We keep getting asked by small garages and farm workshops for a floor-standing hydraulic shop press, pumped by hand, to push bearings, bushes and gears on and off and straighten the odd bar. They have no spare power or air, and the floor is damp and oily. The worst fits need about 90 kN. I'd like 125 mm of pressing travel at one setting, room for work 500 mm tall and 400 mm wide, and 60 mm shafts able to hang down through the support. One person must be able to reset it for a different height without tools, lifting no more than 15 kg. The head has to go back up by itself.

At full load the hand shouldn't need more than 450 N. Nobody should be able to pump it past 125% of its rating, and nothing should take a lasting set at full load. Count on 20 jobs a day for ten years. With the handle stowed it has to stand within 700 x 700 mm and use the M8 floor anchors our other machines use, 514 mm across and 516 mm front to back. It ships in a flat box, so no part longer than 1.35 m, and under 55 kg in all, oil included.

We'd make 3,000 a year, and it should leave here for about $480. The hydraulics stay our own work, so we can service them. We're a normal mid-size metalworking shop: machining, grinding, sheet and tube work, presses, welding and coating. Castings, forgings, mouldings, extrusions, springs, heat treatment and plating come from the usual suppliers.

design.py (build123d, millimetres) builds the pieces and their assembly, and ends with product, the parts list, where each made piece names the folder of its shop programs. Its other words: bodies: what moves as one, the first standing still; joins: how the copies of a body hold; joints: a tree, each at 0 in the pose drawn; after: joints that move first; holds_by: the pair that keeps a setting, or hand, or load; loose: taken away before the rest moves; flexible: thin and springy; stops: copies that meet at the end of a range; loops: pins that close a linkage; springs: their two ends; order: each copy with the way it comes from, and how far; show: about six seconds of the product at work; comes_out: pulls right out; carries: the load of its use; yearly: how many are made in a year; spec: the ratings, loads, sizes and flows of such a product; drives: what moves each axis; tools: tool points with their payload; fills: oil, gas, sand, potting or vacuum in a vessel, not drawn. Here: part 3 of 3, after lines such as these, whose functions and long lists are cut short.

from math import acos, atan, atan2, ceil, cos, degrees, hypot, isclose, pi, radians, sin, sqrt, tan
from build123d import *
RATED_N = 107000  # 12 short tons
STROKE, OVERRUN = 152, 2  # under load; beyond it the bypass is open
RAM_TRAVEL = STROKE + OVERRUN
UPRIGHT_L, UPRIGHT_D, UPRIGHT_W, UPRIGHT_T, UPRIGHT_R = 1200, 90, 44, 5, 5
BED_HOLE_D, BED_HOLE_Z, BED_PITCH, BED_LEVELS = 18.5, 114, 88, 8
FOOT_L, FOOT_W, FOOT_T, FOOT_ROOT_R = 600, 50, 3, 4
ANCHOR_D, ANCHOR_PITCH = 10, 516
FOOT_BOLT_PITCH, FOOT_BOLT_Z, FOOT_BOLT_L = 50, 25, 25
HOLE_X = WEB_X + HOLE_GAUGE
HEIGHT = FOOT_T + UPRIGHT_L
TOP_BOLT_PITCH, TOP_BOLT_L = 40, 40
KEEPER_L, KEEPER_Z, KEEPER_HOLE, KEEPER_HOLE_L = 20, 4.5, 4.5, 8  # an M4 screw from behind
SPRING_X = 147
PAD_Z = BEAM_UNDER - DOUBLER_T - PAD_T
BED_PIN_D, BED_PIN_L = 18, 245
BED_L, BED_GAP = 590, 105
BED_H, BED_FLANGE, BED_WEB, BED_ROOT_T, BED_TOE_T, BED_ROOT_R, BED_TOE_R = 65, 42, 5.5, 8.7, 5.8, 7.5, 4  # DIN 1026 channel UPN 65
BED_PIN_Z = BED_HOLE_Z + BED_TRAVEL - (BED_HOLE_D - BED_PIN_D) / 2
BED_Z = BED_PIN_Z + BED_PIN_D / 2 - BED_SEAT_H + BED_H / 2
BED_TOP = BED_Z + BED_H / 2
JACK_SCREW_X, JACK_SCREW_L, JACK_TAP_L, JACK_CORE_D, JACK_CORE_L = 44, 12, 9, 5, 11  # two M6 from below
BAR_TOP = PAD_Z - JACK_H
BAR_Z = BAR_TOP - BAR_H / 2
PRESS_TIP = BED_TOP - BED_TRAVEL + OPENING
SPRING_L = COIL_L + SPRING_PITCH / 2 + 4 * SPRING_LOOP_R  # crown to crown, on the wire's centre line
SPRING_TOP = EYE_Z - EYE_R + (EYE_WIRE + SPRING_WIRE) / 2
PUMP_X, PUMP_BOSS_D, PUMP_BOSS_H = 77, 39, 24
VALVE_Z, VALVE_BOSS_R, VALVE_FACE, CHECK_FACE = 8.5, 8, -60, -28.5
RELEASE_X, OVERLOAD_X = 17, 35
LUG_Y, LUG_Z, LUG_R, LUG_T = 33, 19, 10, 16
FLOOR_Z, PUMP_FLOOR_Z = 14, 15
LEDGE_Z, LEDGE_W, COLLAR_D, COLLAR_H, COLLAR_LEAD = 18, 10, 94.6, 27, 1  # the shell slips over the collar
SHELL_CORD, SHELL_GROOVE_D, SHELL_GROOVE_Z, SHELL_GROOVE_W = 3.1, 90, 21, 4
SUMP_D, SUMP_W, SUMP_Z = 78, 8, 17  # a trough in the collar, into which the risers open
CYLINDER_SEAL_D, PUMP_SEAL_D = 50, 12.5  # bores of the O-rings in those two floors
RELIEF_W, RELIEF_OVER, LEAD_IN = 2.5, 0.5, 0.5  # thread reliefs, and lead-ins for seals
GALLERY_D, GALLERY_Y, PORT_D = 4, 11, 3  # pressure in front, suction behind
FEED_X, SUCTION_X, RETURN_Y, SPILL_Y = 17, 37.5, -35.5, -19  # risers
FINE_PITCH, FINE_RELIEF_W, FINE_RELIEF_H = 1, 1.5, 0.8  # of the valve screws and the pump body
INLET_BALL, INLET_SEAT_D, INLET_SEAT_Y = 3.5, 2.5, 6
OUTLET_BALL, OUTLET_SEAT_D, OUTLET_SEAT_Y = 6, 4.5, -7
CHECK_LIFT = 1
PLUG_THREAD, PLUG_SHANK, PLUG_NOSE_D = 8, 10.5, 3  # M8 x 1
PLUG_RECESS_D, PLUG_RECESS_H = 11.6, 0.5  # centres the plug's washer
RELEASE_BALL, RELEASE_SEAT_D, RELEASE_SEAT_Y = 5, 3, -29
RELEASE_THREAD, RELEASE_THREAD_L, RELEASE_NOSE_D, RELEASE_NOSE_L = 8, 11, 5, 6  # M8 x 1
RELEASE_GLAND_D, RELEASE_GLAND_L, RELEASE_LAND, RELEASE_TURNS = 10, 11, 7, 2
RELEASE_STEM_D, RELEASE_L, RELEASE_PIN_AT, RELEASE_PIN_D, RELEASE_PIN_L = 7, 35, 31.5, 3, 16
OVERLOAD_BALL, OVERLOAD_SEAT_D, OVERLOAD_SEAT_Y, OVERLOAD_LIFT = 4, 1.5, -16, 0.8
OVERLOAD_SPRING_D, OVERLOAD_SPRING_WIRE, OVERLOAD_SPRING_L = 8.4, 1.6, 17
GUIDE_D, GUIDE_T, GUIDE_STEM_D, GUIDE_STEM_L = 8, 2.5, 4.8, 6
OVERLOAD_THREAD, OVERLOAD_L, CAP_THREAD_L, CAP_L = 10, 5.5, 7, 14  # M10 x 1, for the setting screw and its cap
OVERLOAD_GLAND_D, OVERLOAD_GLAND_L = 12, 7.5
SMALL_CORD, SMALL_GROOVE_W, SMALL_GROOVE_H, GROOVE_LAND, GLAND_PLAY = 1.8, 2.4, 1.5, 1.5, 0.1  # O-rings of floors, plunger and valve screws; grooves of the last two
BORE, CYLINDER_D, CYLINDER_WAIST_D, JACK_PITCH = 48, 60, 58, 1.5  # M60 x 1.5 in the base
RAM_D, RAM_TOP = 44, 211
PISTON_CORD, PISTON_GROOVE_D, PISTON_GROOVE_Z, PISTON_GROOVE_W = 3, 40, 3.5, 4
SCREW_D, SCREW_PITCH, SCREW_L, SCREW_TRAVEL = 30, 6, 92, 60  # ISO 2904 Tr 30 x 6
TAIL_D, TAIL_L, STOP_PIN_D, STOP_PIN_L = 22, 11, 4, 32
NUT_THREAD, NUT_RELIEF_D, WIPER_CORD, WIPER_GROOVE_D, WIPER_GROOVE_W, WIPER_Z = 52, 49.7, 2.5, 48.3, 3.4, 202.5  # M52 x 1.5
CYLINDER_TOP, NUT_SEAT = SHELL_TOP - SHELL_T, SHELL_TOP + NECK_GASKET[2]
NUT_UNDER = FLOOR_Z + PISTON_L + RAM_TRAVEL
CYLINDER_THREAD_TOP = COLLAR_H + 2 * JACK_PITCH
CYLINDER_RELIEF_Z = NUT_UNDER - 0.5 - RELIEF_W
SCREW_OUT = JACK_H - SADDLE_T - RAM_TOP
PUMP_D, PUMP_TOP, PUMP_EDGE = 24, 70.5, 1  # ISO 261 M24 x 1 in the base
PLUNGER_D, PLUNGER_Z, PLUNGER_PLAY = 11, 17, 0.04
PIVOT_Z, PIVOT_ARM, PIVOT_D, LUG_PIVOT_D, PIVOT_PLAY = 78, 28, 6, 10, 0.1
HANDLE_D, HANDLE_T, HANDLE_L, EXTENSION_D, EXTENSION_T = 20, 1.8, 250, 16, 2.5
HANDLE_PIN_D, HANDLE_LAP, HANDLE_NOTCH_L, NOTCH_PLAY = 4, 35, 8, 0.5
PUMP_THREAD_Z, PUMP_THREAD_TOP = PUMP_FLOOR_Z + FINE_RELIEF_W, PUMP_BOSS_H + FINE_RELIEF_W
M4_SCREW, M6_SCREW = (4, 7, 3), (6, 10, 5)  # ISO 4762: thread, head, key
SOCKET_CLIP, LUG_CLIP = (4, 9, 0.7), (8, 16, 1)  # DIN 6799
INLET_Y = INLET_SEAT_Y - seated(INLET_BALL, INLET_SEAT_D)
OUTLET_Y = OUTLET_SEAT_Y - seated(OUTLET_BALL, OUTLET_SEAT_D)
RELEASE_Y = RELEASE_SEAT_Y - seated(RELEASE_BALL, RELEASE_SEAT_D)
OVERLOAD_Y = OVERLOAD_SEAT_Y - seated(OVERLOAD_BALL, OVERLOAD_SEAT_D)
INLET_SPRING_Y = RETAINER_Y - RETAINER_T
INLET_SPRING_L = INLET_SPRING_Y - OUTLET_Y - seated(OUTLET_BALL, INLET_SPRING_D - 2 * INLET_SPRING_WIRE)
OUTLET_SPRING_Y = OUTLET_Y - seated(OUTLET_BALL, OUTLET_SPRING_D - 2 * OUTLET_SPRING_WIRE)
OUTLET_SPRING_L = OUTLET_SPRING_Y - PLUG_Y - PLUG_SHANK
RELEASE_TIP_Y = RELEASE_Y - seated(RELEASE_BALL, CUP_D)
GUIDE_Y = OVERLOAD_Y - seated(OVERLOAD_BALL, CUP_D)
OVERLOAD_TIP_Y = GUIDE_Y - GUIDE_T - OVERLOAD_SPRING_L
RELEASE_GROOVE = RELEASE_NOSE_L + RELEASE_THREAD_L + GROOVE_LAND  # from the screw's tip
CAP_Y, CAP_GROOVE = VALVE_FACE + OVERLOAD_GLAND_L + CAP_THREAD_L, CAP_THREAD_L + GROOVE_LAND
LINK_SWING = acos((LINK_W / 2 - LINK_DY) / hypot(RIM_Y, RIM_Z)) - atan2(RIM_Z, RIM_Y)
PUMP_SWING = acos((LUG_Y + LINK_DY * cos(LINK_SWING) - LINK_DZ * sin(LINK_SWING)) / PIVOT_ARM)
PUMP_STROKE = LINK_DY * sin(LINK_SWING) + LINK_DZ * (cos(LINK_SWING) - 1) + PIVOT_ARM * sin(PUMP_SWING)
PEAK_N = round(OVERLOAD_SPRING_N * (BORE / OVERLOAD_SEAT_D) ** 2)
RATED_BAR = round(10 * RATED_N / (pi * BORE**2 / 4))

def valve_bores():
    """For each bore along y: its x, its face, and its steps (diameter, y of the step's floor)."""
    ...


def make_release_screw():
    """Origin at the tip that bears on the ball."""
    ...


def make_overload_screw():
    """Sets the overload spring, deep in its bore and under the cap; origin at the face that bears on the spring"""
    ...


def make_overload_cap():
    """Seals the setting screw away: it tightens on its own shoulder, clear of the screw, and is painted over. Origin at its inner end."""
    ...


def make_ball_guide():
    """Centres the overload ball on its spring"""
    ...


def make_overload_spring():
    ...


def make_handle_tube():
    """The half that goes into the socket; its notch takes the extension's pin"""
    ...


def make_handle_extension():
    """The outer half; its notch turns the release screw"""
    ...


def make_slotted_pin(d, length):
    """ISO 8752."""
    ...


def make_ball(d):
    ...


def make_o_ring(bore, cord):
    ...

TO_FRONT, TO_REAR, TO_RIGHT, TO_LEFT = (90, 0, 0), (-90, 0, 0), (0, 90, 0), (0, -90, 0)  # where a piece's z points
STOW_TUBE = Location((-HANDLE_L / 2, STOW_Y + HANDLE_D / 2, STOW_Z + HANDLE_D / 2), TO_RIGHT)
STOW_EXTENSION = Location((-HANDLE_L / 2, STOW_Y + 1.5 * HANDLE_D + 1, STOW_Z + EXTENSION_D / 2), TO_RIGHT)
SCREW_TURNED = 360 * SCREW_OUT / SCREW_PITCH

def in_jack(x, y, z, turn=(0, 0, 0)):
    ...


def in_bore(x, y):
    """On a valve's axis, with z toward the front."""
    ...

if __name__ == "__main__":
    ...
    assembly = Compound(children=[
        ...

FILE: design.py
        in_bore(RELEASE_X, RELEASE_TIP_Y) * make_release_screw(),  # Release screw-1
        in_bore(RELEASE_X, RELEASE_TIP_Y - RELEASE_GROOVE - SMALL_GROOVE_W / 2) * make_o_ring(RELEASE_GLAND_D - 2 * SMALL_GROOVE_H, SMALL_CORD),  # Release seal-1
        in_jack(RELEASE_X - RELEASE_PIN_L / 2, RELEASE_TIP_Y - RELEASE_PIN_AT, VALVE_Z, TO_RIGHT) * make_slotted_pin(RELEASE_PIN_D, RELEASE_PIN_L),  # Release pin-1
        in_bore(OVERLOAD_X, OVERLOAD_Y) * make_ball(OVERLOAD_BALL),  # Overload ball-1
        in_bore(OVERLOAD_X, GUIDE_Y) * make_ball_guide(),  # Ball guide-1
        in_bore(OVERLOAD_X, GUIDE_Y - GUIDE_T) * make_overload_spring(),  # Overload spring-1
        in_bore(OVERLOAD_X, OVERLOAD_TIP_Y) * make_overload_screw(),  # Overload screw-1
        in_bore(OVERLOAD_X, CAP_Y) * make_overload_cap(),  # Overload cap-1
        in_bore(OVERLOAD_X, CAP_Y - CAP_GROOVE - SMALL_GROOVE_W / 2) * make_o_ring(OVERLOAD_GLAND_D - 2 * SMALL_GROOVE_H, SMALL_CORD),  # Overload seal-1

        STOW_TUBE * make_handle_tube(),  # Handle tube-1
        STOW_EXTENSION * make_handle_extension(),  # Handle extension-1
        STOW_EXTENSION * Location((-HANDLE_D / 2, 0, HANDLE_L - HANDLE_LAP), TO_RIGHT) * make_slotted_pin(HANDLE_PIN_D, HANDLE_D),  # Handle pin-1
    ])


# ---- The product
ORANGE, BLACK, ZINC, BARE = "#f2591a paint", "#1f2226 paint", "zinc steel", "steel"
S235, S355, C45, ALLOY, FREE_CUTTING = "mild steel S235", "structural steel S355", "steel C45", "alloy steel 42CrMo4", "free-cutting steel 11SMnPb30"
WEAR_PLATE = "wear steel 450 HB"
UP, DOWN, LEFT, RIGHT, FRONT, REAR = [0, 0, 1], [0, 0, -1], [-1, 0, 0], [1, 0, 0], [0, -1, 0], [0, 1, 0]
PIN_PULL = (BED_PIN_L + UPRIGHT_D) / 2 + 5  # a bed pin is then clear of its upright
BED_DROP = BED_TOP - BED_H - FOOT_W  # past the lowest holes, it comes down on the feet
PUMP_UP = degrees(PUMP_SWING)
RELEASE_OPEN = 360 * RELEASE_TURNS
SCREW_HOME, SCREW_FULL = (360 * (out - SCREW_OUT) / SCREW_PITCH for out in (0, SCREW_TRAVEL))


def made(name, material, finish, **more):
    return {name: {"folder": name.lower().replace(" ", "_"), "material": material, "finish": finish, **more}}


def thread(male, d, pitch, start, end):
    """A thread between two points, or between two heights on z."""
    start, end = ([0, 0, p] if isinstance(p, (int, float)) else p for p in (start, end))
    return {"male": male, "d": d, "pitch": pitch, "from": start, "to": end}


def copies(name, *numbers):
    return [f"{name}-{n}" for n in numbers]


def ones(*names):
    return [f"{name}-1" for name in names]


def jack_at(x, y, z):
    return [x, y, BAR_TOP + z]


def put(what, way=None, travel=None, **more):
    return {"put": [what] if isinstance(what, str) else what, **({"from": way, "travel": travel} if way else {}), **more}


def nuts_on(way, *numbers):
    return [put(copies(name, *numbers), way, 31) for name in ("Washer", "Lock washer", "Nut")]


BASE_THREADS = [
    thread(False, CYLINDER_D, JACK_PITCH, COLLAR_H, FLOOR_Z + RELIEF_W),
    thread(False, PUMP_D, FINE_PITCH, [PUMP_X, 0, PUMP_BOSS_H], [PUMP_X, 0, PUMP_THREAD_Z]),
    *[thread(False, steps[0][0], FINE_PITCH, [x, face + gland, VALVE_Z], [x, steps[0][1], VALVE_Z])
      for (x, face, steps), gland in zip(valve_bores().values(), (PLUG_RECESS_H, RELEASE_GLAND_L, OVERLOAD_GLAND_L))],
    *[thread(False, M6_SCREW[0], M6_SCREW[0] - JACK_CORE_D, [s * JACK_SCREW_X, 0, 0], [s * JACK_SCREW_X, 0, JACK_TAP_L]) for s in (-1, 1)],
]
BEAM_FLANGES = ones("Beam top flange", "Beam bottom flange")
HOOK_CUPS = copies("Hook cup", 1, 2, 3, 4)
BED_TIES = [*copies("Bed spacer", 1, 2), *copies("Bed end", 1, 2)]
PINS_OUT = {"left pin": PIN_PULL, "right pin": PIN_PULL}
BED_LOWERED = {**PINS_OUT, "bed": 2 * BED_PITCH}

product = {
    "name": "12-ton H-frame hydraulic shop press",
    "yearly": 3000,
    "pieces": {
        **made("Upright", S355, ORANGE),
        **made("Foot", S235, ORANGE),
        **made("Spreader", S235, ORANGE),
        **made("Spreader plate", S235, ORANGE),
        **made("Beam web", S355, ORANGE),
        **made("Beam top flange", S355, ORANGE),
        **made("Beam bottom flange", S355, ORANGE),
        **made("Beam rib", S355, ORANGE),
        **made("Beam stiffener", S355, ORANGE),
        **made("Beam bracket", S355, ORANGE),
        **made("Beam plate", S355, ORANGE),
        **made("Saddle pad", S355, ORANGE),
        **made("Spring eye", S235, ORANGE),
        **made("Handle cradle", S235, ORANGE),
        **made("Bed channel", S355, BLACK),
        **made("Bed rib", S355, BLACK),
        **made("Bed spacer", S355, BLACK),
        **made("Bed end", S355, BLACK),
        **made("Bed pin", ALLOY, ZINC),
        **made("Press plate", WEAR_PLATE, BLACK),
        **made("Crossbar", S235, ORANGE),
        **made("Guide shoe", S235, ORANGE),
        **made("Press pin", S355, ORANGE),
        **made("Hook cup", S235, ORANGE),
        **made("Hook bolt", "bolt steel 23MnB4", ZINC),
        **made("Jack base", S355, ORANGE, threads=BASE_THREADS),
        **made("Gallery plug", S235, ORANGE),
        **made("Cylinder", ALLOY, BARE, threads=[thread(True, CYLINDER_D, JACK_PITCH, FLOOR_Z, CYLINDER_THREAD_TOP),
                                                 thread(False, NUT_THREAD, JACK_PITCH, CYLINDER_TOP, CYLINDER_RELIEF_Z + RELIEF_W)]),
        **made("Ram", ALLOY, "blackened steel"),
        **made("Ram nut", ALLOY, "blackened steel"),
        **made("Extension screw", ALLOY, "blackened steel"),
        **made("Saddle", ALLOY, ORANGE),
        **made("Reservoir shell", "steel DC01", ORANGE),
        **made("Carrying loop", S235, ORANGE),
        **made("Top nut", C45, ORANGE, threads=[thread(True, NUT_THREAD, JACK_PITCH, NUT_UNDER, CYLINDER_TOP)]),
        **made("Pump body", C45, ORANGE, threads=[thread(True, PUMP_D, FINE_PITCH, PUMP_THREAD_Z, PUMP_THREAD_TOP)]),
        **made("Plunger", ALLOY, BARE),
        **made("Handle socket", ALLOY, ORANGE),
        **made("Pump link", S355, ORANGE),
        **made("Socket pin", ALLOY, ORANGE),
        **made("Lug pin", ALLOY, ORANGE),
        **made("Release screw", FREE_CUTTING, ORANGE, threads=[thread(True, RELEASE_THREAD, FINE_PITCH, RELEASE_NOSE_L, RELEASE_NOSE_L + RELEASE_THREAD_L - FINE_RELIEF_W)]),
        **made("Overload screw", FREE_CUTTING, BARE, threads=[thread(True, OVERLOAD_THREAD, FINE_PITCH, 0, OVERLOAD_L)]),
        **made("Overload cap", FREE_CUTTING, ORANGE, threads=[thread(True, OVERLOAD_THREAD, FINE_PITCH, 0, CAP_THREAD_L - FINE_RELIEF_W)]),
        **made("Valve plug", FREE_CUTTING, ZINC, threads=[thread(True, PLUG_THREAD, FINE_PITCH, -FINE_RELIEF_W, -PLUG_SHANK)]),
        **made("Ball guide", FREE_CUTTING, BARE),
        **made("Ball retainer", FREE_CUTTING, BARE),
        **made("Inlet spring", "spring steel", BARE),
        **made("Outlet spring", "spring steel", BARE),
        **made("Overload spring", "spring steel", BARE),
        **made("Handle tube", C45, ZINC),
        **made("Handle extension", C45, ZINC),
        # Stretched from 159 to 180 inside the loops, each pulls 120 N (109 with the screw home), 372 N with the ram out, and 460 N with the screw out too
        # The coils then bear 750 MPa, 0.42 of the wire's strength, and the loops 1200 MPa, 0.68 of it
        "Return spring": {"bought": "extension spring, wire 3.8 EN 10270-1 SH, outside 39, free length 159, 1.64 N/mm, initial tension 85 N",
                          "material": "spring steel", "finish": "blackened steel", "grams": 308},
        "Jack screw": {"bought": f"ISO4762 M6x{JACK_SCREW_L}"},
        "Keeper screw": {"bought": f"ISO4762 M4x{KEEPER_L}"},
        "Top bolt": {"bought": f"ISO4017 M10x{TOP_BOLT_L} 10.9"},
        "Foot bolt": {"bought": f"ISO4017 M10x{FOOT_BOLT_L} 10.9"},
        "Washer": {"bought": "ISO7089 M10"},
        "Lock washer": {"bought": "spring lock washer DIN 127 B10", "material": "spring steel", "finish": "blackened steel", "grams": 2.5},
        "Nut": {"bought": "ISO4032 M10"},  # class 10, tightened to 60 N m
        "Hook washer": {"bought": "ISO7089 M6"},
        "Hook nut": {"bought": "ISO7040 M6"},
        "Socket clip": {"bought": f"DIN6799 {SOCKET_CLIP[0]}"},
        "Lug clip": {"bought": f"DIN6799 {LUG_CLIP[0]}"},
        "Stop pin": {"bought": "slotted roll pin ISO 8752 4 x 32", "material": "spring steel", "finish": "blackened steel", "grams": 2},
        "Release pin": {"bought": "slotted roll pin ISO 8752 3 x 16", "material": "spring steel", "finish": ORANGE, "grams": 0.5},
        "Handle pin": {"bought": "slotted roll pin ISO 8752 4 x 20", "material": "spring steel", "finish": "blackened steel", "grams": 1.3},
        "Inlet ball": {"bought": f"BALL {INLET_BALL}"},
        "Outlet ball": {"bought": f"BALL {OUTLET_BALL}"},
        "Release ball": {"bought": f"BALL {RELEASE_BALL}"},
        "Overload ball": {"bought": f"BALL {OVERLOAD_BALL}"},
        "Piston seal": {"bought": f"ORING {PISTON_GROOVE_D}x{PISTON_CORD}", "material": "rubber NBR"},
        "Base gasket": {"bought": f"ORING {SHELL_GROOVE_D}x{SHELL_CORD}", "material": "rubber NBR"},
        "Cylinder seal": {"bought": f"ORING {CYLINDER_SEAL_D}x{SMALL_CORD}", "material": "rubber NBR"},  # 90 Shore A
        "Pump seal": {"bought": f"ORING {PUMP_SEAL_D}x{SMALL_CORD}", "material": "rubber NBR"},  # 90 Shore A
        "Ram seal": {"bought": f"ORING {RAM_D}x{WIPER_CORD}", "material": "rubber NBR"},
        **{name: {"bought": f"ORING {d - 2 * SMALL_GROOVE_H:g}x{SMALL_CORD}", "material": "rubber NBR"}
           for name, d in (("Plunger seal", PLUNGER_D), ("Release seal", RELEASE_GLAND_D), ("Overload seal", OVERLOAD_GLAND_D))},
        "Piston cup": {"bought": "nylon piston cup for bottle jacks, 43 x 48 x 6.5", "material": "PA6", "finish": "white plastic", "grams": 1.9},
        "Plunger backup ring": {"bought": "split PTFE back-up ring 8 x 11 x 1", "material": "PTFE", "finish": "white plastic", "grams": 0.1, "flexible": True},
        "Neck gasket": {"bought": "copper sealing washer DIN 7603 A 52 x 60 x 2", "material": "copper", "finish": "copper", "grams": 12},
        "Plug washer": {"bought": "copper sealing washer DIN 7603 A 8 x 11.5 x 1", "material": "copper", "finish": "copper", "grams": 0.5},
        "Strainer": {"bought": "gauze thimble strainer 6 x 10", "material": "stainless steel 304", "finish": BARE, "grams": 0.5},
        "Fill plug": {"bought": "rubber oil fill plug for an 8 mm hole", "material": "rubber NBR", "finish": "black rubber", "grams": 0.9},
    },
    "bodies": {
        "frame": copies("Upright", 1, 2),
        "left pin": ["Bed pin-1"],
        "right pin": ["Bed pin-2"],
        "bed": [*[c for name in ("Bed channel", "Bed spacer", "Bed end", "Press plate") for c in copies(name, 1, 2)], *copies("Bed rib", 1, 2, 3, 4)],
        "crossbar": [*[c for name in ("Guide shoe", "Hook bolt", "Hook washer", "Hook nut", "Jack screw", "Gallery plug") for c in copies(name, 1, 2)], *HOOK_CUPS,
                     *ones("Crossbar", "Press pin", "Jack base", "Cylinder seal", "Cylinder", "Base gasket", "Reservoir shell", "Carrying loop", "Fill plug",
                           "Neck gasket", "Top nut", "Ram seal", "Pump seal", "Pump body", "Lug pin", "Lug clip", "Strainer", "Inlet spring", "Outlet spring",
                           "Plug washer", "Valve plug", "Overload spring", "Overload screw", "Overload cap", "Overload seal")],
        "ram": ones("Ram", "Ram nut", "Piston seal", "Piston cup"),
        "saddle": ones("Extension screw", "Saddle", "Stop pin"),
        "plunger": ones("Plunger", "Plunger seal", "Plunger backup ring"),
        "socket": ["Handle socket-1", *copies("Socket pin", 1, 2), *copies("Socket clip", 1, 2)],
        "link": ["Pump link-1"],
        "release": ones("Release screw", "Release seal", "Release pin"),
        "release ball": ["Release ball-1"],
        "inlet ball": ones("Inlet ball", "Ball retainer"),
        "outlet ball": ["Outlet ball-1"],
        "overload ball": ones("Overload ball", "Ball guide"),
    },
    "joins": [
        # MIG welds; their beads aren't drawn
        *[[c, "Spreader-1", "weld"] for c in copies("Spreader plate", 1, 2)],
        *[[c, web, "weld"] for c in (*BEAM_FLANGES, *copies("Beam bracket", 1, 2)) for web in copies("Beam web", 1, 2)],
        *[[c, flange, "weld"] for c in copies("Beam bracket", 1, 2) for flange in BEAM_FLANGES],
        *[[c, "Beam bottom flange-1", "weld"] for c in (*copies("Spring eye", 1, 2), "Beam plate-1")],
        *[["Beam plate-1", web, "weld"] for web in copies("Beam web", 1, 2)],
        ["Beam rib-1", "Beam top flange-1", "weld"],
        *[["Beam stiffener-1", c, "weld"] for c in (*copies("Beam web", 1, 2), "Beam bottom flange-1")],
        *[[c, "Beam web-2", "weld"] for c in copies("Handle cradle", 1, 2)],
        ["Saddle pad-1", "Beam plate-1", "weld"],
        *[[c, channel, "weld"] for c in BED_TIES for channel in copies("Bed channel", 1, 2)],
        *[[c, channel, "weld"] for c, channel in zip(copies("Bed rib", 1, 2, 3, 4), copies("Bed channel", 1, 1, 2, 2))],
        *[[c, "Crossbar-1", "weld"] for c in (*copies("Guide shoe", 1, 2), *HOOK_CUPS, "Press pin-1")],
        ["Carrying loop-1", "Reservoir shell-1", "weld"],
        *[[c, "Jack base-1", "weld"] for c in copies("Gallery plug", 1, 2)],
        *[[c, channel, "rests"] for c in copies("Press plate", 1, 2) for channel in copies("Bed channel", 1, 2)],
        *[[c, cradle, "rests"] for c in ones("Handle tube", "Handle extension") for cradle in copies("Handle cradle", 1, 2)],
        ["Strainer-1", "Jack base-1", "press"],
        ["Ram nut-1", "Ram-1", "press"],
        ["Saddle-1", "Extension screw-1", "press"],
        ["Stop pin-1", "Extension screw-1", "press"],
        ["Release pin-1", "Release screw-1", "press"],
        ["Handle pin-1", "Handle extension-1", "press"],
        ["Fill plug-1", "Reservoir shell-1", "snap"],
    ],

    "joints": [
        *[{"name": name, "type": "slide", "on": "bed", "moves": name, "at": [s * HOLE_X, 0, BED_PIN_Z], "axis": FRONT, "range": [0, PIN_PULL], "loose": True}
          for name, s in (("left pin", -1), ("right pin", 1))],
        {"name": "bed", "type": "slide", "on": "frame", "moves": "bed", "at": [0, 0, BED_Z], "axis": DOWN, "range": [0, BED_DROP], "after": PINS_OUT,
         "holds_by": ["Bed pin-1", "Upright-1"]},
        {"name": "press", "type": "slide", "on": "frame", "moves": "crossbar", "at": [0, 0, BAR_Z], "axis": DOWN, "range": [0, RAM_TRAVEL], "after": BED_LOWERED},
        {"name": "ram", "type": "slide", "on": "crossbar", "moves": "ram", "at": jack_at(0, 0, NUT_UNDER), "axis": UP, "range": [0, RAM_TRAVEL], "after": BED_LOWERED},
        {"name": "extension", "type": "screw", "on": "ram", "moves": "saddle", "at": jack_at(0, 0, RAM_TOP), "axis": UP, "pitch": SCREW_PITCH,
         "range": [SCREW_HOME, SCREW_FULL], "after": BED_LOWERED},
        {"name": "plunger", "type": "slide", "on": "crossbar", "moves": "plunger", "at": jack_at(PUMP_X, 0, PUMP_BOSS_H), "axis": UP, "range": [0, PUMP_STROKE]},
        {"name": "pump", "type": "hinge", "on": "plunger", "moves": "socket", "at": jack_at(PUMP_X, 0, PIVOT_Z), "axis": LEFT, "range": [0, PUMP_UP], "holds_by": "hand"},
        {"name": "link", "type": "hinge", "on": "crossbar", "moves": "link", "at": jack_at(PUMP_X, LUG_Y, LUG_Z), "axis": RIGHT, "range": [0, degrees(LINK_SWING)]},
        # Two turns open the release fully; its O-ring keeps it where it is left
        {"name": "release", "type": "screw", "on": "crossbar", "moves": "release", "at": jack_at(RELEASE_X, VALVE_FACE + RELEASE_GLAND_L, VALVE_Z), "axis": FRONT,
         "pitch": FINE_PITCH, "range": [0, 360 * RELEASE_THREAD_L / FINE_PITCH], "comes_out": True},
        *[{"name": name, "type": "slide", "on": "crossbar", "moves": name, "at": jack_at(x, y, VALVE_Z), "axis": FRONT, "range": [0, lift], "holds_by": "load", **more}
          for name, x, y, lift, more in (("inlet ball", PUMP_X, INLET_Y, CHECK_LIFT, {}), ("outlet ball", PUMP_X, OUTLET_Y, CHECK_LIFT, {}),
                                         ("overload ball", OVERLOAD_X, OVERLOAD_Y, OVERLOAD_LIFT, {}),
                                         ("release ball", RELEASE_X, RELEASE_Y, RELEASE_TURNS * FINE_PITCH, {"after": {"release": RELEASE_OPEN}}))],
    ],
    "loops": [
        {"between": ["link", "socket"], "at": jack_at(PUMP_X, PIVOT_ARM, PIVOT_Z), "axis": RIGHT},
        {"between": ["saddle", "frame"], "at": [0, 0, PAD_Z + 1], "axis": UP},  # the pilot turns in the pad, and the keeper screw holds it there
    ],
    "stops": [
        {"joint": "bed", "at": BED_DROP, "between": ["Bed channel-1", "Foot-1"]},
        {"joint": "ram", "at": 0, "between": ["Ram-1", "Jack base-1"]},
        {"joint": "ram", "at": RAM_TRAVEL, "between": ["Ram-1", "Top nut-1"]},
        {"joint": "extension", "at": SCREW_HOME, "between": ["Saddle-1", "Ram nut-1"]},
        {"joint": "extension", "at": SCREW_FULL, "between": ["Stop pin-1", "Ram nut-1"]},
        {"joint": "pump", "at": 0, "between": ["Handle socket-1", "Pump body-1"]},
        {"joint": "pump", "at": PUMP_UP, "between": ["Pump link-1", "Pump body-1"]},
        {"joint": "release", "at": 0, "between": ["Release screw-1", "Release ball-1"]},
        *[{"joint": f"{name.lower()} ball", "at": 0, "between": [f"{name} ball-1", "Jack base-1"]} for name in ("Inlet", "Outlet", "Overload", "Release")],
        {"joint": "inlet ball", "at": CHECK_LIFT, "between": ["Ball retainer-1", "Outlet ball-1"]},
        {"joint": "outlet ball", "at": CHECK_LIFT, "between": ["Outlet ball-1", "Valve plug-1"]},
    ],
    "springs": [
        *[{"copy": c, "from": ["frame", [s * SPRING_X, 0, SPRING_TOP]], "to": ["crossbar", [s * SPRING_X, 0, SPRING_TOP - SPRING_L]]}
          for c, s in zip(copies("Return spring", 1, 2), (-1, 1))],
        *[{"copy": c, "from": [start, jack_at(x, y, VALVE_Z)], "to": [end, jack_at(x, y - length, VALVE_Z)]}
          for c, start, end, x, y, length in (("Inlet spring-1", "inlet ball", "outlet ball", PUMP_X, INLET_SPRING_Y, INLET_SPRING_L),
                                              ("Outlet spring-1", "outlet ball", "crossbar", PUMP_X, OUTLET_SPRING_Y, OUTLET_SPRING_L),
                                              ("Overload spring-1", "overload ball", "crossbar", OVERLOAD_X, GUIDE_Y - GUIDE_T, OVERLOAD_SPRING_L))],
    ],
    # The jack's cylinder; the overload valve sets the peak, 30 strokes a minute the speed, and the outlet ball holds the load
    "drives": [{"joint": "ram", "by": ["Cylinder-1", "Ram-1"], "rated": RATED_N, "peak": PEAK_N, "speed": round(PUMP_STROKE * (PLUNGER_D / BORE) ** 2 / 2, 1), "brake": False}],
    "tools": [{"on": "Press pin-1", "at": [0, 0, PRESS_TIP], "payload_kg": 0}],  # it only pushes
    "carries": [{"on": copies("Bed channel", 1, 2), "newtons": RATED_N}],  # the pressing force, which returns through pins and uprights to the beam
    "fills": [{"in": "Reservoir shell-1", "of": "mineral oil", "litres": 0.42}],  # ISO VG 15, up to the fill plug with the ram closed
    "order": [
        # Weldments
        {"group": "spreader", "steps": [put("Spreader-1"), put("Spreader plate-1", LEFT, 20), put("Spreader plate-2", RIGHT, 20)]},
        {"group": "top flange", "steps": [put("Beam top flange-1"), put("Beam rib-1", DOWN, 20)]},
        {"group": "top beam", "steps": [put("Beam web-2"), put("Beam bottom flange-1", FRONT, 20), put("Beam stiffener-1", FRONT, 20), put("Beam web-1", FRONT, 20),
                                        put("@top flange", UP, 30), put("Beam bracket-1", LEFT, 20), put("Beam bracket-2", RIGHT, 20),
                                        put("Beam plate-1", DOWN, 20), put(["Saddle pad-1", *copies("Spring eye", 1, 2)], DOWN, 20),
                                        put(copies("Handle cradle", 1, 2), REAR, 20)]},
        {"group": "front channel", "steps": [put("Bed channel-1"), put(copies("Bed rib", 1, 2), REAR, 20)]},
        {"group": "bed", "steps": [put("Bed channel-2"), put(copies("Bed rib", 3, 4), FRONT, 20), put(BED_TIES, FRONT, 30), put("@front channel", FRONT, 30)]},
        {"group": "crossbar", "steps": [put("Crossbar-1"), put("Guide shoe-1", LEFT, 20), put("Guide shoe-2", RIGHT, 20), put(["Press pin-1", *HOOK_CUPS], DOWN, 60),
                                        put(copies("Hook bolt", 1, 2), UP, 60), put(copies("Hook washer", 1, 2), DOWN, 50), put(copies("Hook nut", 1, 2), DOWN, 50)]},
        {"group": "shell", "steps": [put("Reservoir shell-1"), put("Carrying loop-1", [-1, -1, 0], 30)]},
        {"group": "jack base", "steps": [put("Jack base-1"), put(copies("Gallery plug", 1, 2), RIGHT, 20)]},
        # The jack; O-rings and back-up rings are stretched or folded into their grooves
        {"group": "extension screw", "steps": [put("Extension screw-1"), put("Saddle-1", UP, 20),
                                               put("Ram nut-1", DOWN, SCREW_L + TAIL_L, lead=SCREW_PITCH, at=jack_at(0, 0, RAM_TOP)),
                                               put("Stop pin-1", [cos(radians(SCREW_TURNED)), sin(radians(SCREW_TURNED)), 0], 40)]},
        {"group": "ram", "steps": [put("Ram-1"), put("Piston cup-1", DOWN, 20), put("Piston seal-1", DOWN, 20)]},
        {"group": "top nut", "steps": [put("Top nut-1"), put("Ram seal-1", UP, 20)]},
        {"group": "release screw", "steps": [put("Release screw-1"), put("Release pin-1", RIGHT, 20), put("Release seal-1", REAR, 30)]},
        {"group": "overload cap", "steps": [put("Overload cap-1"), put("Overload seal-1", FRONT, 20)]},
        {"group": "linkage", "steps": [put("Handle socket-1"), put(["Plunger-1", "Pump link-1"], DOWN, 30), put(copies("Socket pin", 1, 2), RIGHT, 30),
                                       put(copies("Socket clip", 1, 2), REAR, 12), put("Plunger backup ring-1", DOWN, 20), put("Plunger seal-1", DOWN, 20)]},
        {"group": "jack", "steps": [
            put("@jack base"), put("Strainer-1", UP, 20),
            *[put(c, FRONT, 70) for c in (*ones("Inlet ball", "Ball retainer", "Inlet spring", "Outlet ball", "Outlet spring", "Plug washer", "Valve plug", "Release ball"), "@release screw",
                                          *ones("Overload ball", "Ball guide", "Overload spring", "Overload screw"), "@overload cap")],
            put("Pump seal-1", UP, 30), put("Pump body-1", UP, 30), put("@linkage", UP, 80), put("Lug pin-1", RIGHT, 40), put("Lug clip-1", REAR, 20),
            put("Cylinder seal-1", UP, 30), put("Cylinder-1", UP, 30), put("@ram", UP, 200),
            put("Base gasket-1", UP, 210), put("@shell", UP, 210), put("Neck gasket-1", UP, 30), put("@top nut", UP, 40),
            put("@extension screw", UP, 100), put("Fill plug-1", REAR, 20)]},
        {"group": "carriage", "steps": [put("@crossbar"), put("@jack", UP, 60), put(copies("Jack screw", 1, 2), DOWN, 60)]},
        # The press
        put("@spreader"), put("Foot-1", LEFT, 30), put("Foot-2", RIGHT, 30), put(copies("Upright", 1, 2), UP, 60),
        put(copies("Foot bolt", 1, 2), RIGHT, 40), put(copies("Foot bolt", 3, 4), LEFT, 40), *nuts_on(LEFT, 9, 10), *nuts_on(RIGHT, 11, 12),
        put(copies("Bed pin", 1, 2), FRONT, PIN_PULL), put("@bed", UP, 500), put(copies("Press plate", 1, 2), UP, 30),
        put("@carriage", UP, 430), put("@top beam", UP, 120),
        put(copies("Top bolt", 1, 2, 5, 6), FRONT, 40), *nuts_on(REAR, 1, 2, 5, 6),
        put(copies("Top bolt", 3, 4, 7, 8), REAR, 40), *nuts_on(FRONT, 3, 4, 7, 8),
        put(copies("Return spring", 1, 2), FRONT, 60),  # hung in the eye, then stretched over the hook
        put("Keeper screw-1", REAR, 30),
        {"group": "handle extension", "steps": [put("Handle extension-1"), put("Handle pin-1", UP, 30)]},
        put("Handle tube-1", UP, 60), put("@handle extension", UP, 60),
    ],
    "show": [
        {"move": PINS_OUT, "seconds": 0.5},
        {"move": {"bed": 2 * BED_PITCH}, "seconds": 0.7},
        {"move": {"left pin": 0, "right pin": 0}, "seconds": 0.5},
        *[step for k in (1, 2, 3, 4) for step in ({"move": {"pump": PUMP_UP, "inlet ball": CHECK_LIFT, "outlet ball": 0}, "seconds": 0.3},
                                                  {"move": {"pump": 0, "inlet ball": 0, "outlet ball": CHECK_LIFT, "ram": k * STROKE / 4}, "seconds": 0.4})],
        {"move": {"outlet ball": 0, "release": 360, "release ball": FINE_PITCH}, "seconds": 0.4},
        {"move": {"ram": 0}, "seconds": 1},
        {"move": {"release": 0, "release ball": 0}, "seconds": 0.3},
    ],
    "spec": {
        "size": [BED_L, FOOT_L, HEIGHT],
        "grams": 52300,
        "mates": [[c, f"holes {ANCHOR_PITCH}"] for c in copies("Foot", 1, 2)],
        "work": [{"drive": "ram", "by": "fluid", "out": "press", "travel": STROKE, "newtons": RATED_N, "rated": PEAK_N}],
        # The pressing force closes within the frame, between beam and bed; none of it reaches the feet
        "loads": [{"joint": "ram", "newtons": RATED_N}, {"joint": "pump", "newton_metres": round(RATED_N * (PLUNGER_D / BORE) ** 2 * PIVOT_ARM / 1000)},
                  {"in": "Cylinder-1", "bar": RATED_BAR}, {"in": "Pump body-1", "bar": RATED_BAR}],
        "flows": [{"of": "mineral oil", "bar": RATED_BAR, "in": jack_at(PUMP_X, 0, PUMP_FLOOR_Z), "out": jack_at(FEED_X, -GALLERY_Y, FLOOR_Z - 1),
                   "open": {"outlet ball": CHECK_LIFT}, "shut": {"outlet ball": 0}},
                  {"of": "mineral oil", "bar": 1, "in": jack_at(SUCTION_X, GALLERY_Y, FLOOR_Z - 1), "out": jack_at(PUMP_X, 0, PUMP_FLOOR_Z),
                   "open": {"inlet ball": CHECK_LIFT}, "shut": {"inlet ball": 0}},
                  {"of": "mineral oil", "bar": RATED_BAR, "in": jack_at(FEED_X, -GALLERY_Y, FLOOR_Z - 1), "out": jack_at(RELEASE_X, RETURN_Y, SUMP_Z - 1),
                   "open": {"release": RELEASE_OPEN, "release ball": RELEASE_TURNS * FINE_PITCH}, "shut": {"release": 0, "release ball": 0}},
                  {"of": "mineral oil", "bar": RATED_BAR, "in": jack_at(FEED_X, -GALLERY_Y, FLOOR_Z - 1), "out": jack_at(OVERLOAD_X, SPILL_Y, SUMP_Z - 1),
                   "open": {"overload ball": OVERLOAD_LIFT}, "shut": {"overload ball": 0}}],
    },
}
